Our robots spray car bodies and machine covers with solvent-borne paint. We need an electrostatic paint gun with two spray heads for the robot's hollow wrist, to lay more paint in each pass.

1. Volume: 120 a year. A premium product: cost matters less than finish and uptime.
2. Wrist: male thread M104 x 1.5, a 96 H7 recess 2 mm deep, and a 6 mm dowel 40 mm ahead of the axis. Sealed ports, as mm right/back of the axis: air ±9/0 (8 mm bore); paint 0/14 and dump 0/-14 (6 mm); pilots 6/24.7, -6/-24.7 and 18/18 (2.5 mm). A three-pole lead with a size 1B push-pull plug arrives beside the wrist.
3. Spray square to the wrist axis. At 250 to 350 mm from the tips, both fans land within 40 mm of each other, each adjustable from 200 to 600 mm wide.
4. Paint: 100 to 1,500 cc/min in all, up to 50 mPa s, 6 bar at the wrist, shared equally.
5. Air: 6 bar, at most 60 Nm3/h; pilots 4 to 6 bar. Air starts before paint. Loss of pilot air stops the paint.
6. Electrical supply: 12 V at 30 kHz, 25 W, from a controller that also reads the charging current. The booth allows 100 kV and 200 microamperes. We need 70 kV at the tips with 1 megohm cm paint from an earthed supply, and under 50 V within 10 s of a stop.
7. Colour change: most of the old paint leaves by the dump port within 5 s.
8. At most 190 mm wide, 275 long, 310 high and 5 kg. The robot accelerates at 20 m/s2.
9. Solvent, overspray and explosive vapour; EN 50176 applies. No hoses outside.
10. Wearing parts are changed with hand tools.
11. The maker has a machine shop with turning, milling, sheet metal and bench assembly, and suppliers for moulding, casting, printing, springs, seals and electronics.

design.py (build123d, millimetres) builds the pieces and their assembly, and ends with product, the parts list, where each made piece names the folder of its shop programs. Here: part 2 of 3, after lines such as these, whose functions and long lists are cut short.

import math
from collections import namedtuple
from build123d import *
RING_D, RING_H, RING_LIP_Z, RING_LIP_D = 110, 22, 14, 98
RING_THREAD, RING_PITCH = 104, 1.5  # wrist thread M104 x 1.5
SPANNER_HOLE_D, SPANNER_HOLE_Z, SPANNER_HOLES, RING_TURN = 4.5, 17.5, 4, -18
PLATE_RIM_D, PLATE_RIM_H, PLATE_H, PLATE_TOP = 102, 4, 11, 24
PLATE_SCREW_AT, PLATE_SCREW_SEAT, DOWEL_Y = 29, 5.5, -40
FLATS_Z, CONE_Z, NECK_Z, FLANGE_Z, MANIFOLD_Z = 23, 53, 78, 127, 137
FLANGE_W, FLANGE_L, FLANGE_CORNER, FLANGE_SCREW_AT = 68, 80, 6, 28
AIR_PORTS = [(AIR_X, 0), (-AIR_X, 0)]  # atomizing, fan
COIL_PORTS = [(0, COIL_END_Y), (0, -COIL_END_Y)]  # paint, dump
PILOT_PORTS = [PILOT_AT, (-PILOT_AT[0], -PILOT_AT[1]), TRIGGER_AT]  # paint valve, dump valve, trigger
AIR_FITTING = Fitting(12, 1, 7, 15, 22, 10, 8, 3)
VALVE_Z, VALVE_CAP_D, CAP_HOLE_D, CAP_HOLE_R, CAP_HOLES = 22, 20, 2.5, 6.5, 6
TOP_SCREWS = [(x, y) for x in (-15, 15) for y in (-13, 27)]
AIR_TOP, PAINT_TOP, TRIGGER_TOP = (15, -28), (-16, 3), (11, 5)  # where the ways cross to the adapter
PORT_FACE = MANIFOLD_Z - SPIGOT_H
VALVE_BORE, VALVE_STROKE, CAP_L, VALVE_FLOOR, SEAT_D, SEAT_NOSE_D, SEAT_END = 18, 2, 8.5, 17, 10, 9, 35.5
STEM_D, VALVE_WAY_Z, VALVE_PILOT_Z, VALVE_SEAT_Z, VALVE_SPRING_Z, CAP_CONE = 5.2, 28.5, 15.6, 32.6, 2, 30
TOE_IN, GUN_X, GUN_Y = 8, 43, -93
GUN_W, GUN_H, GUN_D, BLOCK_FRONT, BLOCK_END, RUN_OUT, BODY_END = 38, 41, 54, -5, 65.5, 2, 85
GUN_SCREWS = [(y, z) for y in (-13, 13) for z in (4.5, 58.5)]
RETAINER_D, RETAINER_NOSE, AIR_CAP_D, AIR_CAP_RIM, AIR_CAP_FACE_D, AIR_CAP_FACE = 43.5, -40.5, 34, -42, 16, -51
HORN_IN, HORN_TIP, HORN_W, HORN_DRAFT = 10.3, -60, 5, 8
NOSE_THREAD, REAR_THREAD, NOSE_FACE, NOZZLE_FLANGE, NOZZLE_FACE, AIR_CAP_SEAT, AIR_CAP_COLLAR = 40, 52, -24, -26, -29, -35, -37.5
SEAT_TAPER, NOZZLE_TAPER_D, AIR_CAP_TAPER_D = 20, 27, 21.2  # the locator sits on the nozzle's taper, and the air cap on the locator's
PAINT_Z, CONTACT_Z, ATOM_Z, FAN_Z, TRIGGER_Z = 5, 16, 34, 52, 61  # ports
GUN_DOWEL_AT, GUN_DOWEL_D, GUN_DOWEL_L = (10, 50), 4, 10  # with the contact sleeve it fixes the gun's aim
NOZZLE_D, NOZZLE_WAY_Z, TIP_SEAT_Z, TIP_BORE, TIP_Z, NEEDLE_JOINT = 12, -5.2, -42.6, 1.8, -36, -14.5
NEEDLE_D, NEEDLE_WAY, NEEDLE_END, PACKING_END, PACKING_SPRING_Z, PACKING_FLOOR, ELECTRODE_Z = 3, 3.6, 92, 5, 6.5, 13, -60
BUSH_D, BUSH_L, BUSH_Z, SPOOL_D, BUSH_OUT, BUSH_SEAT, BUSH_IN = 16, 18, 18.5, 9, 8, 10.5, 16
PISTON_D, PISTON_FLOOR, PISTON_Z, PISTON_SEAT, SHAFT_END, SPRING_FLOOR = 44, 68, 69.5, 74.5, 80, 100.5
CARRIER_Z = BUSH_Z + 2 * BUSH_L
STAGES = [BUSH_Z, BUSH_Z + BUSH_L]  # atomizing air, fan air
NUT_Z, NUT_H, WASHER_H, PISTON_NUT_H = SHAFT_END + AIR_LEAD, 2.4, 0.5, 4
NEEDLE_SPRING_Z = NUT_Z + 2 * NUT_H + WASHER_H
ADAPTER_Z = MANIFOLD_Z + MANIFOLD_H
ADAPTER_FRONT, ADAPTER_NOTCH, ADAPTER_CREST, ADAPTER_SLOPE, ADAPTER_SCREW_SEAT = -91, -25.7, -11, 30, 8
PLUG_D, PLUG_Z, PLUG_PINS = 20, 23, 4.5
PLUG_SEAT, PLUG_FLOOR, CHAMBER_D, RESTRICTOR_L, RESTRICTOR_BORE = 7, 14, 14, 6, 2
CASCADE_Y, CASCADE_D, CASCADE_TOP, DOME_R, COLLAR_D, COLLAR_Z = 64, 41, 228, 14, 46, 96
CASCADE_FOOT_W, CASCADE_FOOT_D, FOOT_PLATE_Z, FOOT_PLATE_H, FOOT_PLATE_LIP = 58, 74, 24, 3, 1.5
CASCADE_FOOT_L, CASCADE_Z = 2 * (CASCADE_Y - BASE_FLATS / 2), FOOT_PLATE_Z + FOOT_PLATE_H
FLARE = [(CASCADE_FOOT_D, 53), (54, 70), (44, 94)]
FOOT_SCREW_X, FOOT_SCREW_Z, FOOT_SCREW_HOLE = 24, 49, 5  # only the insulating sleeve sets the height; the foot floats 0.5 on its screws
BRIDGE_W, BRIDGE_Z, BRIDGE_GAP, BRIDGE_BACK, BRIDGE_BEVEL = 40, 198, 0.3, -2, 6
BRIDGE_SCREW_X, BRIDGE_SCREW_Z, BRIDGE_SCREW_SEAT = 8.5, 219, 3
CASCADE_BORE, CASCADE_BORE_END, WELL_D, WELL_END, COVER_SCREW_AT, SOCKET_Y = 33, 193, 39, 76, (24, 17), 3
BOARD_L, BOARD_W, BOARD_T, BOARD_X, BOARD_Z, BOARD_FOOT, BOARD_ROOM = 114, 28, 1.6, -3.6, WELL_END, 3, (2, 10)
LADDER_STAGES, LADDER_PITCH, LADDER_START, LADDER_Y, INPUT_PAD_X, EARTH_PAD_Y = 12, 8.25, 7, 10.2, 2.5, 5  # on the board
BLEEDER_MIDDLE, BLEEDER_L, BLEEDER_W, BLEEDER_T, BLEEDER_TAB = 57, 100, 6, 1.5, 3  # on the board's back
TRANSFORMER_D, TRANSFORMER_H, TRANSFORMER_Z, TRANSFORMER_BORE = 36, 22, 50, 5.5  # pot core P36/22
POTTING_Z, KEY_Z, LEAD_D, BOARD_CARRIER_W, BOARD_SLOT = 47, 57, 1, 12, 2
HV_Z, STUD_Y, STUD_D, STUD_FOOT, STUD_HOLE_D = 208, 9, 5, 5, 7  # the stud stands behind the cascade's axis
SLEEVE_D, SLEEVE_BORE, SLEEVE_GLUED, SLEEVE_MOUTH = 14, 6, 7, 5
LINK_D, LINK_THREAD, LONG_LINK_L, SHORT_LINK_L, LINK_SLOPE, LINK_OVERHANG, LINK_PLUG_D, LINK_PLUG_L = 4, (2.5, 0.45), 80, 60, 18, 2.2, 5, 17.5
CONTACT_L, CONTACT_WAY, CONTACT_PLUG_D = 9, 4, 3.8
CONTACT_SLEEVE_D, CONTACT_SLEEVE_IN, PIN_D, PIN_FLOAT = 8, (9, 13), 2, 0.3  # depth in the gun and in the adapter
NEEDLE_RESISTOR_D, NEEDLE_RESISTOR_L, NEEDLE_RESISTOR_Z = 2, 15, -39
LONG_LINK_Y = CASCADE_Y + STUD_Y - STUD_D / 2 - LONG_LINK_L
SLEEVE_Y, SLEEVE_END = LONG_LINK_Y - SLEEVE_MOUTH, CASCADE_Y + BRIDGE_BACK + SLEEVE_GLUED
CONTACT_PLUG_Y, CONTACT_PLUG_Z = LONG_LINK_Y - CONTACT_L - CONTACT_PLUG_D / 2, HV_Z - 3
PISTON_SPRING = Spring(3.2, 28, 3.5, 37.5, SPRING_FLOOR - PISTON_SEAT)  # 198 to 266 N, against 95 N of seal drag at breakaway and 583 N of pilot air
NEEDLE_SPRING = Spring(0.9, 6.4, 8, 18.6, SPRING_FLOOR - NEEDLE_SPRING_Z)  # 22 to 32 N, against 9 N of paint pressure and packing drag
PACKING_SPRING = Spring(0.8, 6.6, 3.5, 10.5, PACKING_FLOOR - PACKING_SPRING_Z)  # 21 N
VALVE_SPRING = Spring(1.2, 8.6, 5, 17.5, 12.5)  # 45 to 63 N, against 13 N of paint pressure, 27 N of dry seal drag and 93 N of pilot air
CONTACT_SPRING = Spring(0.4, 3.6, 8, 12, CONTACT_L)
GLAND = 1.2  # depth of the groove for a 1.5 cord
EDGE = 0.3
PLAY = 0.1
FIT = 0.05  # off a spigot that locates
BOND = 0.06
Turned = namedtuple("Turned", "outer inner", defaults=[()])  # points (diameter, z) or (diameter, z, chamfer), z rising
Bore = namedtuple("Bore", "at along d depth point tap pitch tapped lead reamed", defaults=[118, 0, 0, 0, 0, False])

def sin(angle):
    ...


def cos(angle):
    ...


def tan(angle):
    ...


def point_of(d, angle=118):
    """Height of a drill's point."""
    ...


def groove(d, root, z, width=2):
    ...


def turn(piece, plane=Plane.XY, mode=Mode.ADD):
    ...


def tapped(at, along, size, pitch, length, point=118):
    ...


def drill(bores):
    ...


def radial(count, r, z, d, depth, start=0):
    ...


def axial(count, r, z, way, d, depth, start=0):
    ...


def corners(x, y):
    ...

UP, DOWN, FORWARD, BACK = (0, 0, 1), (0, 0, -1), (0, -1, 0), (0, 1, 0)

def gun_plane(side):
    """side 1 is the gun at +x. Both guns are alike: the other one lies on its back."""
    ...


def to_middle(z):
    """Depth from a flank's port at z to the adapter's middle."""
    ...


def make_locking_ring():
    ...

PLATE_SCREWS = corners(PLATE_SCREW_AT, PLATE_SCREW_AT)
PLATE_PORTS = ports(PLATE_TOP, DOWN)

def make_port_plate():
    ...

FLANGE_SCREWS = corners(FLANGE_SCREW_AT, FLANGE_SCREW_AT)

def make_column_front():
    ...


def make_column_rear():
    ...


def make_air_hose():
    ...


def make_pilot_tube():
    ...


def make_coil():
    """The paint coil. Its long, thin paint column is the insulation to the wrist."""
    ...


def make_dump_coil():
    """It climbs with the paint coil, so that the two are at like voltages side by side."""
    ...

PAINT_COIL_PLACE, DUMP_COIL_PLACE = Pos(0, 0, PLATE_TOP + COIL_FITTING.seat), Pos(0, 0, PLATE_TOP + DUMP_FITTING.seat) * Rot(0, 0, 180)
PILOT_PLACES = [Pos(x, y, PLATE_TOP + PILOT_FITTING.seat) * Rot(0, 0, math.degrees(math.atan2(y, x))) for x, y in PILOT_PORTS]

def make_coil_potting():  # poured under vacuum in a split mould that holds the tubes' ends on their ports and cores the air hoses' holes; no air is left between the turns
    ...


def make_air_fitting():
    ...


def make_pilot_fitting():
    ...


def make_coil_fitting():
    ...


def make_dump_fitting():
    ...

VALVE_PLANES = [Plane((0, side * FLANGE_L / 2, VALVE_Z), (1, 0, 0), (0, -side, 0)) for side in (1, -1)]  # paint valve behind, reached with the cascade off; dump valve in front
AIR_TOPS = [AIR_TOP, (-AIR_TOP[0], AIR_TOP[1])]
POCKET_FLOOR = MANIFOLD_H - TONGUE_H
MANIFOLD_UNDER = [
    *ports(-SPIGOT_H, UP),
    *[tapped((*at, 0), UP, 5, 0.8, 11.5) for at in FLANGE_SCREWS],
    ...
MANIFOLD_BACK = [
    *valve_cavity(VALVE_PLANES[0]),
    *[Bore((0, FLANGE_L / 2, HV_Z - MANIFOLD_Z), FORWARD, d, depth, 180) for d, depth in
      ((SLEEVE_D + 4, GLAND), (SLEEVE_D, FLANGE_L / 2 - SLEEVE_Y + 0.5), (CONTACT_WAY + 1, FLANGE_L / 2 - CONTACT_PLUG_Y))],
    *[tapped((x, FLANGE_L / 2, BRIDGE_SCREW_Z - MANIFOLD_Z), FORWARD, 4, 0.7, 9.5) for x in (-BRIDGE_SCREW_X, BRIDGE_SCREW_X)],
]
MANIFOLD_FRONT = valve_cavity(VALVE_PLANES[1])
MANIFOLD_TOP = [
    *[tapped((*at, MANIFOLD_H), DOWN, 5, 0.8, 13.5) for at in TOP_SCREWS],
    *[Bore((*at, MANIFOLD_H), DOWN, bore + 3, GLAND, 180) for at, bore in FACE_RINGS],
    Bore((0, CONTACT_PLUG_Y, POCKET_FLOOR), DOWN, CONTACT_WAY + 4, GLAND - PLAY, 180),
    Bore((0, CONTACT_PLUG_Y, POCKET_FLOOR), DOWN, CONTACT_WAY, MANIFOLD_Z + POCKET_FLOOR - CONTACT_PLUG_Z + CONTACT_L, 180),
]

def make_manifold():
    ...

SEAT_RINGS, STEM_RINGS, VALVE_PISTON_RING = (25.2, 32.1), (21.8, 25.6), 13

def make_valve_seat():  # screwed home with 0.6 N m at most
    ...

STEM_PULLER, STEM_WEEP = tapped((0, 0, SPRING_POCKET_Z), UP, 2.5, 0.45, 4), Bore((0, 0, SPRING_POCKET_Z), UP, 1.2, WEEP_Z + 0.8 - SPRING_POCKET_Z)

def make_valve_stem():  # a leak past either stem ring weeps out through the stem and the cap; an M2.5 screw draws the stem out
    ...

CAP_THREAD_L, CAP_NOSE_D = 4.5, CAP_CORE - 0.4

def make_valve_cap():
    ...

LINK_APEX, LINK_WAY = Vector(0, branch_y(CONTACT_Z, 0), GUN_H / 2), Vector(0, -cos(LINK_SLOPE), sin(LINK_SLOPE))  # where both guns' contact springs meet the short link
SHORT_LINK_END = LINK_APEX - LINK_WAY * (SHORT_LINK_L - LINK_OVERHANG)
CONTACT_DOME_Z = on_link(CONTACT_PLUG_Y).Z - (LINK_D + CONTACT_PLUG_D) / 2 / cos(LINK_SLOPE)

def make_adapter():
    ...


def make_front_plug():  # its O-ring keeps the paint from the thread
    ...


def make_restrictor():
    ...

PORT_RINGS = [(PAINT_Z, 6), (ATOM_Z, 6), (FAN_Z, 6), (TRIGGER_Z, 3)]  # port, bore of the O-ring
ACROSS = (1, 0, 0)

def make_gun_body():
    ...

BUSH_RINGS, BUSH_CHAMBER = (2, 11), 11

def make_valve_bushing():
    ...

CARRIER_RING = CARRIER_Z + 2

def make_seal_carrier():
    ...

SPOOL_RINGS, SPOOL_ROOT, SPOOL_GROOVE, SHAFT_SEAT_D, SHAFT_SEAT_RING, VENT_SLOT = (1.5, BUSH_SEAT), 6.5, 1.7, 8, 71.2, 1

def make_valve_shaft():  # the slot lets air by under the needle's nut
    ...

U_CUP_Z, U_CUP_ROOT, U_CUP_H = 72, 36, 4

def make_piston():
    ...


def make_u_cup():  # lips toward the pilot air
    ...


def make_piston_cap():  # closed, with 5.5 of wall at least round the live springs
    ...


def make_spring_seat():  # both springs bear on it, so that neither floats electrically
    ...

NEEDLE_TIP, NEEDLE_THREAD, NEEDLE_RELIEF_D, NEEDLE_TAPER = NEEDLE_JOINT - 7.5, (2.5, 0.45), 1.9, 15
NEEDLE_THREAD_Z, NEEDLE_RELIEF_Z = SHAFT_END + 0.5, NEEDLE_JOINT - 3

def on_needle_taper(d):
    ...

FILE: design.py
REAR_NEEDLE = Turned([(NEEDLE_THREAD[0], NEEDLE_TIP, 0.5), (NEEDLE_THREAD[0], NEEDLE_RELIEF_Z), (NEEDLE_RELIEF_D, NEEDLE_RELIEF_Z), on_needle_taper(NEEDLE_RELIEF_D), (NEEDLE_D, NEEDLE_JOINT), (NEEDLE_D, NEEDLE_END, 0.4)])


def make_rear_needle():  # its taper eases it past the contact pin and through the packing, and seals in the front needle
    with BuildPart() as needle:
        turn(REAR_NEEDLE)
    return needle.part


NEEDLE_CONE, FRONT_NEEDLE_D, FRONT_NEEDLE_BORE = 30, 4.2, NEEDLE_RESISTOR_D + FIT
ELECTRODE_D, ELECTRODE_IN, ELECTRODE_POINT = 0.6, 2, 1.5
NEEDLE_NOSE, ELECTRODE_L = TIP_SEAT_Z - 0.1 / tan(NEEDLE_CONE), NEEDLE_RESISTOR_Z + ELECTRODE_IN - ELECTRODE_Z
FRONT_NEEDLE = Turned(
    [(TIP_BORE - 0.2, NEEDLE_NOSE), (FRONT_NEEDLE_D, TIP_SEAT_Z + (FRONT_NEEDLE_D - TIP_BORE) / 2 / tan(NEEDLE_CONE)), (FRONT_NEEDLE_D, NEEDLE_JOINT, 0.2)],
    [(ELECTRODE_D, NEEDLE_NOSE), (ELECTRODE_D, NEEDLE_RESISTOR_Z - point_of(FRONT_NEEDLE_BORE - ELECTRODE_D)), (FRONT_NEEDLE_BORE, NEEDLE_RESISTOR_Z), (FRONT_NEEDLE_BORE, NEEDLE_TIP - 1),
     (NEEDLE_THREAD[0], NEEDLE_TIP - 1), on_needle_taper(NEEDLE_THREAD[0]), (NEEDLE_D, NEEDLE_JOINT)],
)


def make_front_needle():
    with BuildPart() as needle:
        turn(FRONT_NEEDLE)
    return needle.part


ELECTRODE = Turned([(0.1, 0), (ELECTRODE_D, ELECTRODE_POINT), (ELECTRODE_D, ELECTRODE_L)])


def make_electrode():  # stands 6 clear of the fluid tip with the needle drawn back
    with BuildPart() as wire:
        turn(ELECTRODE)
    return wire.part


def make_needle_resistor():
    with BuildPart() as resistor:
        turn(Turned([(NEEDLE_RESISTOR_D, 0), (NEEDLE_RESISTOR_D, NEEDLE_RESISTOR_L)], [(ELECTRODE_D, 0), (ELECTRODE_D, ELECTRODE_IN), (0, ELECTRODE_IN), (0, NEEDLE_RESISTOR_L)]))
    return resistor.part


NEEDLE_PAD_Z = NEEDLE_RESISTOR_Z + NEEDLE_RESISTOR_L


def make_needle_pad():  # the rear needle squeezes it by 0.4 onto the resistor
    with BuildPart() as pad:
        turn(Turned([(1.8, NEEDLE_PAD_Z), (1.8, NEEDLE_TIP + 0.4)]))
    return pad.part


THROAT_D, THROAT_Z, PACKING_CONE, LIP_D, LIP_END = 4.2, 0.2, 30, NEEDLE_D - 0.04, 1.5  # the nozzle's edge that the packing's taper seals on
PACKING_NOSE, PACKING_SHOULDER = (THROAT_Z + (d - THROAT_D) / 2 * cos(PACKING_CONE) / sin(PACKING_CONE) for d in (3.8, 7.1))
PACKING = Turned([(3.8, PACKING_NOSE), (7.1, PACKING_SHOULDER), (7.1, PACKING_END)], [(LIP_D, PACKING_NOSE), (LIP_D, LIP_END + point_of(LIP_D - 3.1)), (3.1, LIP_END), (3.1, PACKING_END)])


def make_packing():  # its lip is 0.04 tight on the needle, and the spring wedges it in further as it wears
    with BuildPart() as packing:
        turn(PACKING)
    return packing.part


PACKING_WASHER = Turned([(7.1, PACKING_END, 0.2), (7.1, PACKING_SPRING_Z), (4.8, PACKING_SPRING_Z), (4.8, PACKING_FLOOR - 0.4, 0.2)], [(NEEDLE_D + PLAY, PACKING_END), (NEEDLE_D + PLAY, PACKING_FLOOR - 0.4)])


def make_packing_washer():  # its sleeve guides the spring and limits the packing's lift
    with BuildPart() as washer:
        turn(PACKING_WASHER)
    return washer.part


def on_nozzle_taper(z):
    return NOZZLE_TAPER_D + 2 * (z - NOZZLE_FLANGE) * tan(SEAT_TAPER), z


def on_cap_taper(z):
    return AIR_CAP_TAPER_D + 2 * (z - AIR_CAP_SEAT) * tan(SEAT_TAPER), z


NOZZLE_RINGS, TIP_PILOT_D, TIP_FLOOR = (-9.5, -1), 11, TIP_Z + 10.5
NOZZLE = Turned(
    [(14, TIP_Z, EDGE), (14, NOZZLE_FACE), on_nozzle_taper(NOZZLE_FACE), on_nozzle_taper(NOZZLE_FLANGE), (31, NOZZLE_FLANGE, EDGE), (31, NOSE_FACE, EDGE),
     (12.5, NOSE_FACE), (12.5, NOSE_FACE + 3.5), (14, NOSE_FACE + 3.5), (14, -15.5, 0.6), (NOZZLE_D - PLAY, -15.5),
     *groove(NOZZLE_D - PLAY, 9.6, NOZZLE_RINGS[0] - 1), *groove(NOZZLE_D - PLAY, 9, NOZZLE_WAY_Z - 2.2, 4.4), *groove(NOZZLE_D - PLAY, 9.6, NOZZLE_RINGS[1] - 1), (NOZZLE_D - PLAY, 1.5, 0.4)],
    [(TIP_PILOT_D, TIP_Z), (TIP_PILOT_D, TIP_Z + 2), (10, TIP_Z + 2), (10, TIP_FLOOR - 1.5), (9, TIP_FLOOR - 1.5), (9, TIP_FLOOR), (6, TIP_FLOOR), (6, -3), (THROAT_D, -3 + point_of(6 - THROAT_D)), (THROAT_D, THROAT_Z), (6.8, 1.5)],
)
NOZZLE_AIR_HOLES = axial(6, 8.8, NOZZLE_FACE, 1, 2, NOSE_FACE - NOZZLE_FACE + 0.3)
NOZZLE_PAINT_HOLES = radial(4, NOZZLE_D / 2, NOZZLE_WAY_Z, 2.5, 3.5)


def make_nozzle():  # its air holes take a pin spanner
    with BuildPart() as nozzle:
        turn(NOZZLE)
        drill(NOZZLE_AIR_HOLES + NOZZLE_PAINT_HOLES)
    return nozzle.part


TIP_FLATS, TIP_COLLAR, TIP_CHAMBER = 11.5, TIP_Z - 3, 6
TIP_END, TIP_THREAD = TIP_FLOOR - GLAND, (TIP_Z + 3, TIP_FLOOR - 3)
FLUID_TIP = Turned(
    [(3.2, AIR_CAP_FACE - 0.5), (3.2, -47), (11, TIP_COLLAR), (13, TIP_COLLAR), (13, TIP_Z), (TIP_PILOT_D - FIT, TIP_Z), (TIP_PILOT_D - FIT, TIP_Z + 1.3), (8.6, TIP_Z + 1.3), (8.6, TIP_THREAD[0]),
     (10, TIP_THREAD[0]), (10, TIP_THREAD[1], 0.5), (8.6, TIP_THREAD[1]), (8.6, TIP_END)],
    [(TIP_BORE, AIR_CAP_FACE - 0.5), (TIP_BORE, TIP_SEAT_Z), (TIP_CHAMBER, TIP_SEAT_Z + point_of(TIP_CHAMBER - TIP_BORE)), (TIP_CHAMBER, TIP_END)],
)


def make_fluid_tip():  # its end squeezes an O-ring that keeps the paint from the thread
    with BuildPart() as tip:
        turn(FLUID_TIP)
        with BuildSketch(Plane.XY.offset(TIP_COLLAR)):
            Circle(TIP_FLATS)
            Rectangle(2 * TIP_FLATS, TIP_FLATS, mode=Mode.SUBTRACT)
        extrude(amount=TIP_Z - TIP_COLLAR, mode=Mode.SUBTRACT)
    return tip.part


RETAINER_BORE = NOSE_THREAD - 1.6
LOCATOR_BORE, LOCATOR_BACK, LOCATOR_FLOOR = 16, NOZZLE_FLANGE - 0.5, NOZZLE_FACE - 1.5
LOCATOR = Turned(
    [on_cap_taper(AIR_CAP_SEAT - 3), on_cap_taper(LOCATOR_FLOOR - 2), (28.5, LOCATOR_FLOOR - 2, 0.5), (28.5, LOCATOR_BACK - 3), (RETAINER_BORE - 0.6, LOCATOR_BACK - 3, EDGE), (RETAINER_BORE - 0.6, LOCATOR_BACK)],
    [(LOCATOR_BORE, AIR_CAP_SEAT - 3), (LOCATOR_BORE, LOCATOR_FLOOR), on_nozzle_taper(LOCATOR_FLOOR), on_nozzle_taper(LOCATOR_BACK)],
)
LOCATOR_HOLES = axial(10, 16.5, LOCATOR_BACK, -1, 2, 3.3)


def make_air_cap_locator():  # its tapers centre the air cap, hold its angle, and part atomizing air inside from fan air outside
    with BuildPart() as locator:
        turn(LOCATOR)
        drill(LOCATOR_HOLES)
    return locator.part


HORN_BEVEL_Z, HORN_WAY_X, JET_ANGLE = -55.5, 13.3, 25
CONE_SLOPE = (AIR_CAP_RIM - AIR_CAP_FACE) / ((AIR_CAP_D - AIR_CAP_FACE_D) / 2)
AIR_CAP = Turned(
    [(31, HORN_TIP), (AIR_CAP_D, AIR_CAP_RIM), (AIR_CAP_D, AIR_CAP_COLLAR), (RETAINER_BORE - 0.4, AIR_CAP_COLLAR, EDGE), (RETAINER_BORE - 0.4, AIR_CAP_SEAT, EDGE)],
    [(25.6, HORN_TIP), (2 * HORN_IN, HORN_BEVEL_Z), (2 * HORN_IN, AIR_CAP_FACE), (4.4, AIR_CAP_FACE), (4.4, -48.5), (10, -48.5), on_cap_taper(-41), on_cap_taper(AIR_CAP_SEAT)],
)
AIR_CAP_WAYS = [
    *axial(2, HORN_WAY_X, AIR_CAP_SEAT, -1, 2.5, AIR_CAP_SEAT - HORN_BEVEL_Z + 0.5),
    *[Bore((side * HORN_IN, 0, z), (side * cos(JET_ANGLE), 0, sin(JET_ANGLE)), 1.4, 2.6, lead=0.8) for side in (1, -1) for z in (-51.8, -54.4)],
    *[hole for count, r, start in ((6, 3.3, 0), (2, 4.5, 0), (2, 4.2, 90)) for hole in axial(count, r, AIR_CAP_FACE, 1, 0.6, 2.8, start)],
]


def horn_half_width(z):
    return HORN_W / 2 + (z - HORN_TIP) * sin(HORN_DRAFT) / cos(HORN_DRAFT)


def make_air_cap():
    with BuildPart() as beside_horns:
        with BuildSketch(Plane.YZ):
            Polygon((horn_half_width(HORN_TIP - 1), HORN_TIP - 1), (AIR_CAP_D, HORN_TIP - 1), (AIR_CAP_D, AIR_CAP_RIM), (horn_half_width(AIR_CAP_RIM), AIR_CAP_RIM), align=None)
            mirror(about=Plane.YZ)
        extrude(amount=AIR_CAP_D, both=True)
        turn(Turned([(AIR_CAP_FACE_D, AIR_CAP_FACE), (AIR_CAP_D, AIR_CAP_RIM)]), mode=Mode.SUBTRACT)
    with BuildPart() as cap:
        turn(AIR_CAP)
        add(beside_horns.part, mode=Mode.SUBTRACT)
        drill(AIR_CAP_WAYS)
    return cap.part


RETAINER_END, RETAINER_THREAD_END = BLOCK_FRONT - 0.5, NOSE_FACE - 2
RETAINER = Turned(
    [(38, RETAINER_NOSE), (RETAINER_D, RETAINER_NOSE + 3.5), (RETAINER_D, RETAINER_END, 0.4)],
    [(AIR_CAP_D + 0.4, RETAINER_NOSE, EDGE), (AIR_CAP_D + 0.4, AIR_CAP_COLLAR, EDGE), (RETAINER_BORE, AIR_CAP_COLLAR), (RETAINER_BORE, RETAINER_THREAD_END), (NOSE_THREAD, RETAINER_THREAD_END), (NOSE_THREAD, RETAINER_END)],
)


def make_retainer():
    with BuildPart() as retainer:
        turn(RETAINER)
    return retainer.part


# ================================================================ high-voltage contacts

# Pin and sleeve: z = 0 on the gun's port face
SPRING_ON_LINK = (LINK_D + CONTACT_SPRING.outer * sin(TOE_IN)) / 2 / cos(TOE_IN)
CONTACT_SLEEVE_ENDS = (PLAY - CONTACT_SLEEVE_IN[1], CONTACT_SLEEVE_IN[0])
CONTACT_SLEEVE = Turned([(CONTACT_SLEEVE_D - FIT, z, 0.8) for z in CONTACT_SLEEVE_ENDS], [(PIN_D + PLAY, z) for z in CONTACT_SLEEVE_ENDS])
PIN_BACK, PIN_NECK, PIN_TIP = SPRING_ON_LINK + CONTACT_L - to_middle(CONTACT_Z), CONTACT_SLEEVE_ENDS[0] - PIN_FLOAT, (GUN_W - NEEDLE_D) / 2
CONTACT_PIN = Turned([(CONTACT_PLUG_D, PIN_BACK), (CONTACT_PLUG_D, PIN_NECK), (PIN_D, PIN_NECK), (PIN_D, PIN_TIP - PIN_D / 2)])
CONTACT_PLUG = Turned([(CONTACT_PLUG_D, 0), (CONTACT_PLUG_D, ADAPTER_Z + CONTACT_DOME_Z - CONTACT_PLUG_Z)])
LINK_PLUG = Turned([(LINK_PLUG_D + FIT, 0, 0.5), (LINK_PLUG_D + FIT, LINK_PLUG_L, EDGE)])
STUD_Z, STUD_TOP, STUD_FLAT = BOARD_Z + BOARD_L - STUD_FOOT, HV_Z + 3, BOARD_X + BOARD_T
OUTPUT_STUD = Turned([(STUD_D, STUD_Z, EDGE), (STUD_D, STUD_TOP, 1)])
STUD_HOLE = tapped((0, -STUD_D / 2, HV_Z), BACK, *LINK_THREAD, STUD_D + 1)
SLEEVE_L, SLEEVE_NECK = SLEEVE_END - SLEEVE_Y, SLEEVE_MOUTH + 8.5
SLEEVE = Turned([(SLEEVE_D - PLAY, 0, 1), (SLEEVE_D - PLAY, SLEEVE_L, 0.5)],
                [(LINK_D + FIT, 0), (LINK_D + FIT, SLEEVE_NECK - point_of(SLEEVE_BORE - LINK_D - FIT)), (SLEEVE_BORE, SLEEVE_NECK), (SLEEVE_BORE, SLEEVE_L)])


def domed(shank):
    d, z = shank.outer[-1]
    with BuildPart() as piece:
        turn(shank)
        with Locations((0, 0, z)):
            Sphere(d / 2)
    return piece.part


def make_contact_pin():  # with the needle out, its head stops on the sleeve after 0.3
    return domed(CONTACT_PIN)


def make_contact_sleeve():  # shields the pin across the joint, and is the gun's pilot
    with BuildPart() as sleeve:
        turn(CONTACT_SLEEVE)
    return sleeve.part


def make_contact_plug():  # its spring lifts it against the short link's rear cap
    return domed(CONTACT_PLUG)


def make_link_plug():  # shuts the short link's bore
    with BuildPart() as plug:
        turn(LINK_PLUG)
    return plug.part


def make_output_stud():  # soldered to the board on the bench, and goes in with it
    with BuildPart() as stud:
        turn(OUTPUT_STUD)
        with Locations((STUD_FLAT, 0, STUD_Z)):
            Box(STUD_D, STUD_D, STUD_FOOT, align=(Align.MAX, Align.CENTER, Align.MIN), mode=Mode.SUBTRACT)
        drill([STUD_HOLE])
    return stud.part


def make_insulating_sleeve():  # bonded into the housing and filled with its resin; the output first meets air behind the long link, 50 inside the manifold
    with BuildPart() as sleeve:
        turn(SLEEVE)
    return sleeve.part


LINK_STUD_END = LONG_LINK_L + STUD_D - 0.5


def make_long_resistor_link():  # screwed into the stud through the sleeve before the resin is poured
    with BuildPart() as link:
        turn(Turned([(LINK_D, 0, 0.2), (LINK_D, LONG_LINK_L), (LINK_THREAD[0], LONG_LINK_L), (LINK_THREAD[0], LINK_STUD_END, EDGE)]))
        Box(LINK_D + 1, 0.6, 2, mode=Mode.SUBTRACT)
    return link.part


def make_short_resistor_link():
    with BuildPart() as link:
        turn(Turned([(LINK_D, 0, 0.2), (LINK_D, SHORT_LINK_L, 0.2)]))
    return link.part


# ================================================================ cascade

CASCADE_INSIDE = [  # blasted, so that the resin bonds; it also keys into the groove
    (WELL_D, CASCADE_Z), *groove(WELL_D, WELL_D + 3, KEY_Z, 4), (WELL_D, WELL_END), (CASCADE_BORE, WELL_END), (CASCADE_BORE, CASCADE_BORE_END), (0, CASCADE_BORE_END),
]
COLLAR = [FLARE[-1], (COLLAR_D, COLLAR_Z), (COLLAR_D, COLLAR_Z + 7), (CASCADE_D, COLLAR_Z + 12), (CASCADE_D, CASCADE_TOP - DOME_R)]
COVER_SCREWS = corners(*COVER_SCREW_AT)
HOUSING_UNDER = [tapped((*at, CASCADE_Z), UP, 3, 0.5, 8) for at in COVER_SCREWS]
HOUSING_STUD = [Bore((0, STUD_Y, CASCADE_BORE_END), UP, STUD_HOLE_D, STUD_TOP - CASCADE_BORE_END)]
HOUSING_FRONT = [Bore((0, BRIDGE_BACK, HV_Z), BACK, d, depth, 180) for d, depth in ((SLEEVE_D, SLEEVE_GLUED), (SLEEVE_BORE, STUD_Y - BRIDGE_BACK))]
HOUSING_BACK = [
    *[Bore((x, CASCADE_FOOT_L / 2, FOOT_SCREW_Z), FORWARD, FOOT_SCREW_HOLE, CASCADE_FOOT_L + 0.5) for x in (-FOOT_SCREW_X, FOOT_SCREW_X)],
    *[Bore((x, CASCADE_D / 2, BRIDGE_SCREW_Z), FORWARD, 7.5, CASCADE_D / 2 - BRIDGE_SCREW_SEAT, 180) for x in (-BRIDGE_SCREW_X, BRIDGE_SCREW_X)],
    *[Bore((x, BRIDGE_SCREW_SEAT, BRIDGE_SCREW_Z), FORWARD, 4.5, BRIDGE_SCREW_SEAT - BRIDGE_BACK + 0.5) for x in (-BRIDGE_SCREW_X, BRIDGE_SCREW_X)],
]


def make_cascade_housing():
    def halved(points):
        return [(d / 2, z) for d, z in points]

    crown = (CASCADE_D / 2 - DOME_R, CASCADE_TOP)
    with BuildPart() as housing:
        with BuildSketch(Plane.XZ):
            with BuildLine():
                Polyline(crown, (0, CASCADE_TOP), *halved(CASCADE_INSIDE[::-1]), *halved([(CASCADE_FOOT_D, CASCADE_Z), FLARE[0]]))
                ThreePointArc(*halved(FLARE))
                Polyline(*halved(COLLAR))
                RadiusArc(halved(COLLAR)[-1], crown, -DOME_R)
            make_face()
        revolve(axis=Axis.Z)
        with BuildSketch(Plane.XY.offset(CASCADE_Z)):
            Circle(CASCADE_FOOT_D)
            Rectangle(CASCADE_FOOT_W, CASCADE_FOOT_L, mode=Mode.SUBTRACT)
        extrude(amount=COLLAR_Z - CASCADE_Z, mode=Mode.SUBTRACT)
        with Locations((0, BRIDGE_BACK, BRIDGE_Z)):
            Box(COLLAR_D, COLLAR_D, COLLAR_D, align=(Align.CENTER, Align.MAX, Align.MIN), mode=Mode.SUBTRACT)
        drill(HOUSING_UNDER + HOUSING_STUD + HOUSING_FRONT + HOUSING_BACK)
    return housing.part


BRIDGE_FRONT, BRIDGE_UNDER = FLANGE_L / 2 - CASCADE_Y, BRIDGE_Z + BRIDGE_GAP
BRIDGE_OUTLINE = [(BRIDGE_W / 2 - BRIDGE_BEVEL, BRIDGE_UNDER), (BRIDGE_W / 2, BRIDGE_UNDER + BRIDGE_BEVEL), (BRIDGE_W / 2, CASCADE_TOP - BRIDGE_BEVEL * 1.5), (BRIDGE_W / 2 - BRIDGE_BEVEL, CASCADE_TOP)]
BRIDGE_OUTLINE += [(-x, z) for x, z in BRIDGE_OUTLINE[::-1]]
BRIDGE_HOLES = [
    Bore((0, BRIDGE_FRONT, HV_Z), BACK, SLEEVE_D, BRIDGE_BACK - BRIDGE_FRONT + 0.5, 180),
    *[Bore((x, BRIDGE_FRONT, BRIDGE_SCREW_Z), BACK, 4.5, BRIDGE_BACK - BRIDGE_FRONT + 0.5) for x in (-BRIDGE_SCREW_X, BRIDGE_SCREW_X)],
]


def make_cascade_bridge():
    with BuildPart() as bridge:
        with BuildSketch(Plane.XZ.offset(-BRIDGE_BACK)):
            Polygon(*BRIDGE_OUTLINE, align=None)
        extrude(amount=BRIDGE_BACK - BRIDGE_FRONT)
        drill(BRIDGE_HOLES)
    return bridge.part


FOOT_PLATE_OUTLINE = [(x, y + FOOT_PLATE_LIP / 2) for x, y in corners(CASCADE_FOOT_W / 2 + FOOT_PLATE_LIP, (CASCADE_FOOT_L + FOOT_PLATE_LIP) / 2)]
SOCKET_THREAD, COUNTERSINK_D = 12, 6.8
FOOT_PLATE_HOLES = [*[Bore((*at, 0), UP, 3.4, FOOT_PLATE_H + 0.2) for at in COVER_SCREWS], Bore((0, SOCKET_Y, 0), UP, SOCKET_THREAD + PLAY, FOOT_PLATE_H + 0.5, 180)]


def make_foot_plate():
    with BuildPart() as plate:
        with BuildSketch():
            Polygon(*FOOT_PLATE_OUTLINE, align=None)
        extrude(amount=FOOT_PLATE_H)
        drill(FOOT_PLATE_HOLES)
        with Locations(Plane.XY.rotated((180, 0, 0))):
            with Locations(*COVER_SCREWS):
                CounterSinkHole(1.7, COUNTERSINK_D / 2, FOOT_PLATE_H, 90)
    return plate.part


def make_multiplier_board():  # twelve diode and capacitor stages
    with BuildPart() as board:
        with BuildSketch():
            with Locations((-BOARD_FOOT, 0)):
                Rectangle(BOARD_FOOT + BOARD_L, BOARD_W, align=(Align.MIN, Align.CENTER))
        extrude(amount=BOARD_T)
    return board.part


def make_bleed_resistor():  # empties the ladder to under 50 V in 7 s
    with BuildPart() as resistor:
        Box(BLEEDER_L, BLEEDER_W, BLEEDER_T, align=(Align.CENTER, Align.CENTER, Align.MAX))
        Box(BLEEDER_L + 2 * BLEEDER_TAB, 2, EDGE, align=(Align.CENTER, Align.CENTER, Align.MAX))
    return resistor.part


TRANSFORMER_TOP, BOARD_MIDDLE = TRANSFORMER_Z + TRANSFORMER_H, BOARD_X + BOARD_T / 2
BOARD_CARRIER = Turned([(TRANSFORMER_BORE - PLAY, TRANSFORMER_TOP - 16), (TRANSFORMER_BORE - PLAY, TRANSFORMER_TOP), (WELL_D - 2 * PLAY, TRANSFORMER_TOP), (WELL_D - 2 * PLAY, WELL_END, 0.5)])

def make_board_carrier():  # sits on the well's ledge and centres transformer and board for the pour; the resin runs past its flats
    with BuildPart() as carrier:
        turn(BOARD_CARRIER)
        with BuildSketch(Plane.XY.offset(TRANSFORMER_TOP)):
            Circle(WELL_D)
            Rectangle(BOARD_CARRIER_W, WELL_D, mode=Mode.SUBTRACT)
        extrude(amount=WELL_END - TRANSFORMER_TOP, mode=Mode.SUBTRACT)
        with BuildSketch(Plane.XY.offset(WELL_END)):
            with Locations((BOARD_MIDDLE, 0)):
                SlotCenterToCenter(BOARD_W, BOARD_SLOT, rotation=90)
        extrude(amount=-BOARD_FOOT, mode=Mode.SUBTRACT)
    return carrier.part


def make_transformer():
    with BuildPart() as core:
        turn(Turned([(TRANSFORMER_D, 0, 0.5), (TRANSFORMER_D, TRANSFORMER_H, 0.5)], [(TRANSFORMER_BORE, 0), (TRANSFORMER_BORE, TRANSFORMER_H)]))
    return core.part


SOCKET_THREAD_L, SOCKET_BODY_L, SOCKET_L, SOCKET_NUT_H = 9, 18, 21.5, 2.5
SOCKET_PINS = [(1.65 * cos(a), 1.65 * sin(a)) for a in (30, 150, 270)]  # drive, earth, return
LEAD_WAYS, LOOP_R, LOOP_IN = [(1, 0), (-1, 0), (0, -1)], 3.25, 9  # each lead hangs in a loop beside the socket


def make_socket():  # keyed push-pull socket of size 1B, with three solder cups
    with BuildPart() as socket:
        turn(Turned([(14, -1.5, EDGE), (14, 0), (SOCKET_THREAD, 0), (SOCKET_THREAD, SOCKET_THREAD_L, 0.5), (10.5, SOCKET_THREAD_L), (10.5, SOCKET_BODY_L)], [(9, -1.5), (9, 9.5), (0, 9.5), (0, SOCKET_BODY_L)]))
        with BuildSketch(Plane.XY.offset(SOCKET_BODY_L)):
            with Locations(*SOCKET_PINS):
                Circle(0.65)
        extrude(amount=SOCKET_L - SOCKET_BODY_L)
    return socket.part


def beside_socket(k, r):
    """Where lead k passes, r out from the socket's axis."""
    (x, y), (dx, dy) = SOCKET_PINS[k], LEAD_WAYS[k]
    return (r * dx, SOCKET_Y + y) if dx else (x, SOCKET_Y + r * dy)


def make_potting():
    (under, over), sleeve = BOARD_ROOM, Plane((0, SLEEVE_Y - CASCADE_Y, HV_Z), z_dir=BACK)
    with BuildPart() as resin:
        turn(Turned([(WELL_D - BOND, POTTING_Z), *[(d - BOND, z) for d, z in CASCADE_INSIDE[1:-1]]]))
        turn(Turned([(STUD_HOLE_D - BOND, CASCADE_BORE_END), (STUD_HOLE_D - BOND, STUD_TOP), (0, STUD_TOP + point_of(STUD_HOLE_D - BOND))]), Plane((0, STUD_Y, 0)))
        turn(Turned([(SLEEVE_BORE - 2 * BOND, SLEEVE_NECK), (SLEEVE_BORE - 2 * BOND, SLEEVE_MOUTH + LONG_LINK_L + 1)]), sleeve)
        turn(Turned([(LINK_D + BOND, 0), (LINK_D + BOND, SLEEVE_MOUTH + LONG_LINK_L + STUD_D / 2)]), sleeve, Mode.SUBTRACT)
        turn(Turned([(STUD_D + BOND, STUD_Z), (STUD_D + BOND, STUD_TOP)]), Plane((0, STUD_Y, 0)), Mode.SUBTRACT)
        turn(Turned([(TRANSFORMER_D + BOND, TRANSFORMER_Z), (TRANSFORMER_D + BOND, TRANSFORMER_TOP)]), mode=Mode.SUBTRACT)
        with Locations((0, 0, TRANSFORMER_TOP)):
            Box(BOARD_CARRIER_W, WELL_D, WELL_END - TRANSFORMER_TOP, align=(Align.CENTER, Align.CENTER, Align.MIN), mode=Mode.SUBTRACT)
        with Locations((BOARD_X, 0, BOARD_Z)):
            Box(BOARD_T, BOARD_W, BOARD_L, align=(Align.MIN, Align.CENTER, Align.MIN), mode=Mode.SUBTRACT)
        with Locations((BOARD_X - under, 0, TRANSFORMER_TOP)):
            Box(under + BOARD_T + over, BOARD_W - 2, BOARD_Z + BOARD_L - TRANSFORMER_TOP, align=(Align.MIN, Align.CENTER, Align.MIN), mode=Mode.SUBTRACT)
        drill([Bore((*beside_socket(k, LOOP_IN + 2 * LOOP_R), POTTING_Z), UP, LEAD_D + 0.2, 4) for k in range(3)])
    return resin.part


# ================================================================ standard parts

def coil_spring(s):
    with BuildPart() as spring:
        with BuildSketch():
            Circle(s.outer / 2)
            Circle(s.outer / 2 - s.wire, mode=Mode.SUBTRACT)
        extrude(amount=s.fitted)
    return spring.part


def make_piston_spring():
    return coil_spring(PISTON_SPRING)


def make_needle_spring():
    return coil_spring(NEEDLE_SPRING)


def make_packing_spring():
    return coil_spring(PACKING_SPRING)


def make_valve_spring():
    return coil_spring(VALVE_SPRING)


def make_contact_spring():
    return coil_spring(CONTACT_SPRING)


def make_o_ring(bore, cord):
    with BuildPart() as ring:
        Torus((bore + cord) / 2, cord / 2)
    return ring.part


def make_cheese_screw(size, length):  # ISO 1207
    head, height, slot = {4: (7, 2.6, 1.2), 5: (8.5, 3.7, 1.3)}[size]
    with BuildPart() as screw:
        turn(Turned([(size, -length, 0.5), (size, 0), (head, 0), (head, height, 0.6)]))
        with Locations((0, 0, height)):
            Box(head + 1, slot, height * 0.8, mode=Mode.SUBTRACT)
    return screw.part


def make_socket_screw(length):  # ISO 4762 M5
    with BuildPart() as screw:
        turn(Turned([(5, -length, 0.6), (5, 0), (8.5, 0), (8.5, 5, 0.4)]))
        with BuildSketch(Plane.XY.offset(5)):
            RegularPolygon(2, 6, major_radius=False)
        extrude(amount=-2.75, mode=Mode.SUBTRACT)
    return screw.part


def make_cover_screw():  # ISO 10642 M3 x 10
    with BuildPart() as screw:
        turn(Turned([(3, -10, EDGE), (3, -1.86), (6.72, 0)]))
        with BuildSketch():
            RegularPolygon(1, 6, major_radius=False)
        extrude(amount=-1.3, mode=Mode.SUBTRACT)
    return screw.part


def make_nut(size, flats, height):
    with BuildPart() as nut:
        with BuildSketch():
            RegularPolygon(flats / 2, 6, major_radius=False)
        extrude(amount=height)
        turn(Turned([(flats * 1.2, 0, flats / 10), (flats * 1.2, height, flats / 10)], [(size, 0), (size, height)]), mode=Mode.INTERSECT)
    return nut.part


def make_gun_dowel():
    with BuildPart() as dowel:
        turn(Turned([(GUN_DOWEL_D, -GUN_DOWEL_L / 2, 0.5), (GUN_DOWEL_D, GUN_DOWEL_L / 2, 0.5)]))
    return dowel.part


def make_washer(bore, outside):
    with BuildPart() as washer:
        turn(Turned([(outside, 0), (outside, WASHER_H)], [(bore, 0), (bore, WASHER_H)]))
    return washer.part


def along(at, way):
    return Location(Plane(at, z_dir=way))


if __name__ == "__main__":
    guns = [Location(gun_plane(side)) for side in (1, -1)]
    manifold, adapter, cascade = Pos(0, 0, MANIFOLD_Z), Pos(0, 0, ADAPTER_Z), Pos(0, CASCADE_Y, 0)
    valves = [manifold * Location(plane) for plane in VALVE_PLANES]
    plug = adapter * along((0, ADAPTER_FRONT, PLUG_Z), BACK)

    def within(frames, piece, *places):
        return [frame * (place if isinstance(place, Location) else Pos(0, 0, place)) * piece for frame in frames for place in places or (0,)]

    def on_plate(piece, places):
        return [Pos(*at, PLATE_TOP) * piece for at in places]

    def under_manifold(piece, places):
        return [Pos(*at, PORT_FACE) * Rot(180, 0, 0) * piece for at in places]

    def tubes(piece, places, f):
        return [Pos(*at, PLATE_TOP + f.seat) * piece for at in places]

    def port_rings(size):
        return [along((GLAND / 2 - GUN_W / 2, 0, z), ACROSS) for z, bore in PORT_RINGS if bore == size]

    def face_rings(*places):
        return [Pos(*at, ADAPTER_Z - GLAND / 2) for at in places]

    def on_port_face(y, z):
        return along((-GUN_W / 2, y, z), ACROSS)

    contacts = [gun * on_port_face(0, CONTACT_Z) for gun in guns]
    contact_springs = [along((0, LONG_LINK_Y, HV_Z), FORWARD), Pos(0, CONTACT_PLUG_Y, CONTACT_PLUG_Z - CONTACT_L), *[frame * Pos(0, 0, PIN_BACK - CONTACT_L) for frame in contacts]]
    board = cascade * Location(Plane((BOARD_X, 0, BOARD_Z), UP, ACROSS))
    here = [Location()]
    assembly = Compound(children=[
        Location() * make_port_plate(),  # Port plate-1
        Rot(0, 0, RING_TURN) * make_locking_ring(),  # Locking ring-1
        Location() * make_column_front(),  # Column front-1
        Location() * make_column_rear(),  # Column rear-1
        *within(here, make_socket_screw(16), *[along((*at, PLATE_SCREW_SEAT), DOWN) for at in PLATE_SCREWS]),  # Plate screw
        *within(here, make_cheese_screw(5, 20), *[along((*at, FLANGE_Z), DOWN) for at in FLANGE_SCREWS]),  # Flange screw
        *within(here, make_cheese_screw(5, 20), *[Pos(*at, ADAPTER_Z + ADAPTER_SCREW_SEAT) for at in TOP_SCREWS]),  # Adapter screw
        *on_plate(make_air_fitting(), AIR_PORTS),  # Air fitting
        *on_plate(make_coil_fitting(), COIL_PORTS[:1]),  # Coil fitting
        *on_plate(make_dump_fitting(), COIL_PORTS[1:]),  # Dump fitting
        *on_plate(make_pilot_fitting(), PILOT_PORTS),  # Pilot fitting
        *under_manifold(make_air_fitting(), AIR_PORTS),  # Upper air fitting
        *under_manifold(make_coil_fitting(), COIL_PORTS[:1]),  # Upper coil fitting
        *under_manifold(make_dump_fitting(), COIL_PORTS[1:]),  # Upper dump fitting
        *under_manifold(make_pilot_fitting(), PILOT_PORTS),  # Upper pilot fitting
        *tubes(make_air_hose(), AIR_PORTS, AIR_FITTING),  # Air hose
        *within(PILOT_PLACES, make_pilot_tube()),  # Pilot tube
        PAINT_COIL_PLACE * make_coil(),  # Coil-1
        DUMP_COIL_PLACE * make_dump_coil(),  # Dump coil-1
        Location() * make_coil_potting(),  # Coil potting-1
        manifold * make_manifold(),  # Manifold-1
        *within(valves, make_valve_seat()),  # Valve seat
        *within(valves, make_o_ring(8.5, 1), SEAT_RINGS[0]),  # Seat O-ring
        *within(valves, make_o_ring(7.5, 1), SEAT_RINGS[1]),  # Seat nose O-ring
        *within(valves, make_valve_stem()),  # Valve stem
        *within(valves, make_o_ring(3.5, 1), *STEM_RINGS),  # Stem O-ring
        *within(valves, make_o_ring(15, 1.5), VALVE_PISTON_RING),  # Valve piston O-ring
        *within(valves, make_valve_spring(), VALVE_SPRING_Z),  # Valve spring
        *within(valves, make_valve_cap()),  # Valve cap
        *within(here, make_o_ring(9, 1.5), *face_rings(*AIR_TOPS)),  # Air face O-ring
        *within(here, make_o_ring(6, 1.5), *face_rings(PAINT_TOP)),  # Paint face O-ring
        *within(here, make_o_ring(6, 1.5), *face_rings(TRIGGER_TOP)),  # Trigger face O-ring
        adapter * make_adapter(),  # Adapter-1
        plug * make_front_plug(),  # Front plug-1
        plug * Pos(0, 0, PLUG_SEAT - GLAND / 2) * make_o_ring(16, 1.5),  # Plug O-ring-1
        *within(guns, make_restrictor(), on_port_face(0, PAINT_Z)),  # Restrictor
        *within(guns, make_gun_body()),  # Gun body
        *within(guns, make_gun_dowel(), on_port_face(*GUN_DOWEL_AT)),  # Gun dowel
        *within(guns, make_cheese_screw(5, 50), *[along((GUN_W / 2, y, z), ACROSS) * Rot(0, 0, 30) for y, z in GUN_SCREWS]),  # Gun screw
        *within(guns, make_o_ring(6, 1.5), *port_rings(6)),  # Port O-ring
        *within(guns, make_o_ring(3, 1.5), *port_rings(3)),  # Trigger port O-ring
        *within(guns, make_valve_bushing(), *STAGES),  # Valve bushing
        *within(guns, make_o_ring(13.5, 1.5), *[z + ring for z in STAGES for ring in BUSH_RINGS], CARRIER_RING),  # Bushing O-ring
        *within(guns, make_seal_carrier()),  # Seal carrier
        *within(guns, make_valve_shaft()),  # Valve shaft
        *within(guns, make_o_ring(6, 1.5), *[z + ring for z in STAGES for ring in SPOOL_RINGS], CARRIER_Z + SPOOL_RINGS[0]),  # Shaft O-ring
        *within(guns, make_o_ring(6.5, 1), SHAFT_SEAT_RING),  # Hub O-ring
        *within(guns, make_piston()),  # Piston
        *within(guns, make_u_cup(), U_CUP_Z),  # U-cup
        *within(guns, make_nut(8, 13, PISTON_NUT_H), PISTON_SEAT),  # Piston nut
        *within(guns, make_piston_spring(), PISTON_SEAT),  # Piston spring
        *within(guns, make_rear_needle()),  # Rear needle
        *within(guns, make_nut(3, 5.5, NUT_H), NUT_Z, NUT_Z + NUT_H),  # Needle nut
        *within(guns, make_washer(3.2, 7), NEEDLE_SPRING_Z - WASHER_H),  # Needle washer
        *within(guns, make_needle_spring(), NEEDLE_SPRING_Z),  # Needle spring
        *within(guns, make_spring_seat()),  # Spring seat
        *within(guns, make_piston_cap()),  # Piston cap
        *within(guns, make_packing_spring(), PACKING_SPRING_Z),  # Packing spring
        *within(guns, make_packing_washer()),  # Packing washer
        *within(guns, make_packing()),  # Packing
        *within(guns, make_nozzle()),  # Nozzle
        *within(guns, make_o_ring(9.5, 1.5), *NOZZLE_RINGS),  # Nozzle O-ring
        *within(guns, make_front_needle()),  # Front needle
        *within(guns, make_electrode(), ELECTRODE_Z),  # Electrode
        *within(guns, make_needle_resistor(), NEEDLE_RESISTOR_Z),  # Needle resistor
        *within(guns, make_needle_pad()),  # Needle pad
        *within(guns, make_fluid_tip()),  # Fluid tip
        *within(guns, make_o_ring(6, 1.5), TIP_FLOOR - GLAND / 2),  # Tip O-ring
        *within(guns, make_air_cap_locator()),  # Air cap locator
        *within(guns, make_air_cap()),  # Air cap
        *within(guns, make_retainer()),  # Retainer
        *within(contacts, make_contact_pin()),  # Contact pin
        *within(contacts, make_contact_sleeve()),  # Contact sleeve
        *within(contacts, make_o_ring(8, 1.5), -GLAND / 2),  # Contact sleeve O-ring
        *within(here, make_contact_spring(), *contact_springs),  # Contact spring
        adapter * along(SHORT_LINK_END, LINK_WAY) * make_short_resistor_link(),  # Short resistor link-1
        adapter * along(SHORT_LINK_END, -LINK_WAY) * make_link_plug(),  # Link plug-1
        Pos(0, CONTACT_PLUG_Y, CONTACT_PLUG_Z) * make_contact_plug(),  # Contact plug-1
        manifold * Pos(0, CONTACT_PLUG_Y, POCKET_FLOOR + PLAY - GLAND / 2) * make_o_ring(4, 1.5),  # Contact plug O-ring-1
        along((0, LONG_LINK_Y, HV_Z), BACK) * make_long_resistor_link(),  # Long resistor link-1
        along((0, SLEEVE_Y, HV_Z), BACK) * make_insulating_sleeve(),  # Insulating sleeve-1
        along((0, FLANGE_L / 2 - GLAND / 2, HV_Z), BACK) * make_o_ring(14, 1.5),  # Sleeve O-ring-1
        cascade * make_cascade_housing(),  # Cascade housing-1
        cascade * make_cascade_bridge(),  # Cascade bridge-1
        cascade * Pos(0, STUD_Y, 0) * make_output_stud(),  # Output stud-1
        board * make_multiplier_board(),  # Multiplier board-1
        board * Pos(BLEEDER_MIDDLE, 0, 0) * make_bleed_resistor(),  # Bleed resistor-1
        cascade * make_board_carrier(),  # Board carrier-1
        cascade * Pos(0, 0, TRANSFORMER_Z) * make_transformer(),  # Transformer-1
        cascade * make_potting(),  # Potting-1
        cascade * Pos(0, 0, FOOT_PLATE_Z) * make_foot_plate(),  # Foot plate-1
        cascade * Pos(0, SOCKET_Y, FOOT_PLATE_Z) * make_socket(),  # Socket-1
        cascade * Pos(0, SOCKET_Y, CASCADE_Z) * make_nut(SOCKET_THREAD, 14, SOCKET_NUT_H),  # Socket nut-1
        *within([cascade], make_cover_screw(), *[along((*at, FOOT_PLATE_Z + 0.04), DOWN) for at in COVER_SCREWS]),  # Cover screw
        *within([cascade], make_cheese_screw(4, 60), *[along((x, CASCADE_FOOT_L / 2, FOOT_SCREW_Z), BACK) for x in (-FOOT_SCREW_X, FOOT_SCREW_X)]),  # Foot screw
        *within([cascade], make_cheese_screw(4, 35), *[along((x, BRIDGE_SCREW_SEAT, BRIDGE_SCREW_Z), BACK) for x in (-BRIDGE_SCREW_X, BRIDGE_SCREW_X)]),  # Bridge screw
    ])

    def thread(male, d, pitch, start, end):
        return {"male": male, "d": d, "pitch": pitch, "from": [0, 0, start], "to": [0, 0, end]}

    def tapped_holes(bores):
        return [{"male": False, "d": b.tap, "pitch": b.pitch, "from": list(b.at), "to": list(Vector(b.at) + Vector(b.along) * b.tapped)} for b in bores if b.tap]

    def made(name, material, finish, threads=()):
        return {name: {"folder": name.lower().replace(" ", "_"), "material": material, "finish": finish, **({"threads": list(threads)} if threads else {})}}

    def o_ring(name, size):
        return {name: {"bought": f"ORING {size}", "material": "rubber FKM", "finish": "black rubber"}}

    def cheese_screw(name, size, length, grams):
        return {name: {"bought": f"ISO 1207 slotted cheese head screw M{size}x{length}, glass-filled nylon", "material": "PA6-GF30", "finish": IVORY, "grams": grams, "threads": [thread(True, size, {4: 0.7, 5: 0.8}[size], 0, -length)]}}

    def fittings(name, f, steel_grams, plastic_grams, kind="push-in", drive="internal hexagon"):
        """Stainless in the earthed port plate, acetal at the charged end."""
        def one(material, finish, grams):
            return {"bought": f"{kind} tube fitting {f.tube} mm x M{f.thread}x{f.pitch}, {material}, with sealing ring and {drive}", "material": material, "finish": finish, "grams": grams, "threads": [thread(True, f.thread, f.pitch, 0, -f.stud)]}

        return {name: one(STEEL, "stainless steel", steel_grams), f"Upper {name.lower()}": one(ACETAL, WHITE, plastic_grams)}

    def copies(name, *numbers):
        return [f"{name}-{n}" for n in numbers]

    def of_gun(g, name, each=1):
        return copies(name, *range(g * each + 1, (g + 1) * each + 1))

    def stem_rings(v):
        return copies("Stem O-ring", 2 * v + 1, 2 * v + 2)

    def in_gun(g, z):
        return list(gun_plane(1 - 2 * g).from_local_coords((0, 0, z)))

    def gun_axis(g, way=1):
        return list(gun_plane(1 - 2 * g).z_dir * way)

    def in_valve(v, z):
        return list(VALVE_PLANES[v].from_local_coords((0, 0, z)) + Vector(0, 0, MANIFOLD_Z))

    def put(names, way=None, travel=None):
        return {"put": [names] if isinstance(names, str) else names, **({"from": list(way), "travel": travel} if way is not None else {})}

    def gun_steps(g):
        back, front, port, side = gun_axis(g), gun_axis(g, -1), -gun_plane(1 - 2 * g).x_dir, SIDES[g]

        def one(name, way=None, travel=None):
            return put(of_gun(g, name), way, travel)

        bushings, rings, nuts = of_gun(g, "Valve bushing", 2), of_gun(g, "Bushing O-ring", 5), of_gun(g, "Needle nut", 2)
        return [
            *[{"group": f"{side} bushing {k + 1}", "steps": [put(bushings[k]), put(rings[2 * k:2 * k + 2], front, 15)]} for k in (0, 1)],
            {"group": f"{side} carrier", "steps": [one("Seal carrier"), put(rings[4], front, 5)]},
            {"group": f"{side} piston", "steps": [one("Piston"), one("U-cup", front, 10)]},
            {"group": f"{side} air valve", "steps": [one("Valve shaft"), put(of_gun(g, "Shaft O-ring", 5), front, 45), one("Hub O-ring", back, 12), put(f"@{side} piston", back, 18), one("Piston nut", back, 12)]},
            {"group": f"{side} nozzle", "steps": [one("Nozzle"), put(of_gun(g, "Nozzle O-ring", 2), back, 15), one("Tip O-ring", front, 14)]},
            {"group": f"{side} electrode", "steps": [one("Needle resistor"), one("Electrode", front, 5)]},
            {"group": f"{side} front needle", "steps": [one("Front needle"), put(f"@{side} electrode", back, 48), one("Needle pad", back, 12)]},
            {"group": f"{side} piston cap", "steps": [one("Piston cap"), one("Spring seat", front, 38)]},
            {"group": f"{side} gun", "steps": [
                one("Gun body"), put(f"@{side} bushing 1", back, 70), put(f"@{side} bushing 2", back, 55), put(f"@{side} carrier", back, 35), put(f"@{side} air valve", back, 70),
                one("Packing spring", front, 40), one("Packing washer", front, 40), one("Packing", front, 35), put(f"@{side} nozzle", front, 30), one("Rear needle", back, 112),
                put(f"@{side} front needle", front, 25), one("Fluid tip", front, 36), one("Air cap locator", front, 36), one("Air cap", front, 28), one("Retainer", front, 60),
                put(nuts[0], back, 14), put(nuts[1], back, 12), one("Needle washer", back, 10), one("Needle spring", back, 10), one("Piston spring", back, 32), put(f"@{side} piston cap", back, 42),
                one("Contact sleeve", port, 12), one("Contact pin", port, 33), one("Gun dowel", port, 8), put(of_gun(g, "Port O-ring", 3) + of_gun(g, "Trigger port O-ring"), port, 4)]},
        ]

    def valve_groups(v):
        inward, name = VALVE_PLANES[v].z_dir, VALVES[v]
        return [
            {"group": f"{name} seat", "steps": [put(f"Valve seat-{v + 1}"), put(f"Seat O-ring-{v + 1}", inward, 14), put(f"Seat nose O-ring-{v + 1}", inward, 6)]},
            {"group": f"{name} stem", "steps": [put(f"Valve stem-{v + 1}"), put(stem_rings(v), inward, 14), put(f"Valve piston O-ring-{v + 1}", -inward, 6)]},
        ]

    def valve_steps(v):
        out, name = -VALVE_PLANES[v].z_dir, VALVES[v]
        return [put(f"@{name} seat", out, 38), put(f"@{name} stem", out, 36), put(f"Valve spring-{v + 1}", out, 15), put(f"Valve cap-{v + 1}", out, 15)]

    def lead(finish, *points):
        return {"d": LEAD_D, "finish": finish, "through": [["frame", [x, CASCADE_Y + y, z], list(way)] for x, y, z, way in points]}

    def service_loop(k):
        """From a solder cup over the socket, down beside it and up to the transformer."""
        out, top, low = (*LEAD_WAYS[k], 0), FOOT_PLATE_Z + SOCKET_L - LEAD_D / 2, CASCADE_Z + 9
        stations = [(LOOP_IN - LOOP_R, top, out), (LOOP_IN, top - LOOP_R, DOWN), (LOOP_IN, low, DOWN), (LOOP_IN + LOOP_R, low - LOOP_R, out), (LOOP_IN + 2 * LOOP_R, low, UP), (LOOP_IN + 2 * LOOP_R, TRANSFORMER_Z, UP)]
        return [(SOCKET_PINS[k][0], SOCKET_Y + SOCKET_PINS[k][1], top, out), *[(*beside_socket(k, r), z, way) for r, z, way in stations]]

    def on_board(x, y):
        return BOARD_X + BOARD_T, -y, BOARD_Z + x, (-1, 0, 0)

    def to_board(y):
        """From the transformer past the carrier's flat to a pad at the board's foot."""
        x, z, bend = BOARD_CARRIER_W / 2 + 1.2, BOARD_Z + INPUT_PAD_X, 3.2
        return [(x, -y, TRANSFORMER_TOP, UP), (x, -y, z - bend, UP), (x - bend, -y, z, (-1, 0, 0)), on_board(INPUT_PAD_X, y)]

    def flow(of, port, out, bore, opened, shut):
        return {"of": of, "bar": 6, "in": [*port, 1], "out": out, "open": opened, "shut": shut, "bore": bore}

    def on_gun(g, *point):
        return list(gun_plane(1 - 2 * g).from_local_coords(point))

    ACETAL, PBT, STEEL, SPRING_WIRE, BRASS = "acetal (POM)", "PBT-GF30", "stainless steel 316", "stainless steel 304", "brass C360"
    BLACK, NAVY, BLUE, IVORY, WHITE, RESISTOR = "#19171a plastic", "#23253a plastic", "#3f63b8 plastic", "#cfcaa8 plastic", "white plastic", "#8a3b22 paint"
    RESIN = "two-part epoxy potting resin, mineral filled, 20 kV/mm"
    SIDES, VALVES = ("right", "left"), ("paint valve", "dump valve")
    PILOT_BAR, PILOT_MOST = 4, 6
    piston_area, valve_area = math.pi / 4 * (PISTON_D**2 - SPOOL_D**2), math.pi / 4 * (VALVE_BORE**2 - STEM_D**2)
    product = {
        "name": "Electrostatic dual-head robot paint gun",
        "yearly": 120,
        "part_of": "paint robot",
        "pieces": {
            **made("Port plate", STEEL, "stainless steel", [*tapped_holes(PLATE_PORTS)]),
            **made("Locking ring", "stainless steel 304", "stainless steel", [thread(False, RING_THREAD, RING_PITCH, 0, RING_LIP_Z - 2)]),
            **made("Column front", ACETAL, NAVY),
            **made("Column rear", ACETAL, NAVY),
            **made("Manifold", ACETAL, BLACK, tapped_holes(MANIFOLD_UNDER + MANIFOLD_BACK + MANIFOLD_FRONT + MANIFOLD_TOP)),
            **made("Valve seat", ACETAL, WHITE, [thread(True, 12, 1, VALVE_FLOOR, VALVE_FLOOR + 4)]),
            **made("Valve stem", ACETAL, WHITE, tapped_holes([STEM_PULLER])),
            **made("Valve spring", SPRING_WIRE, "stainless steel"),
            **made("Valve cap", ACETAL, IVORY, [thread(True, VALVE_CAP_D, 1, 0, CAP_THREAD_L)]),
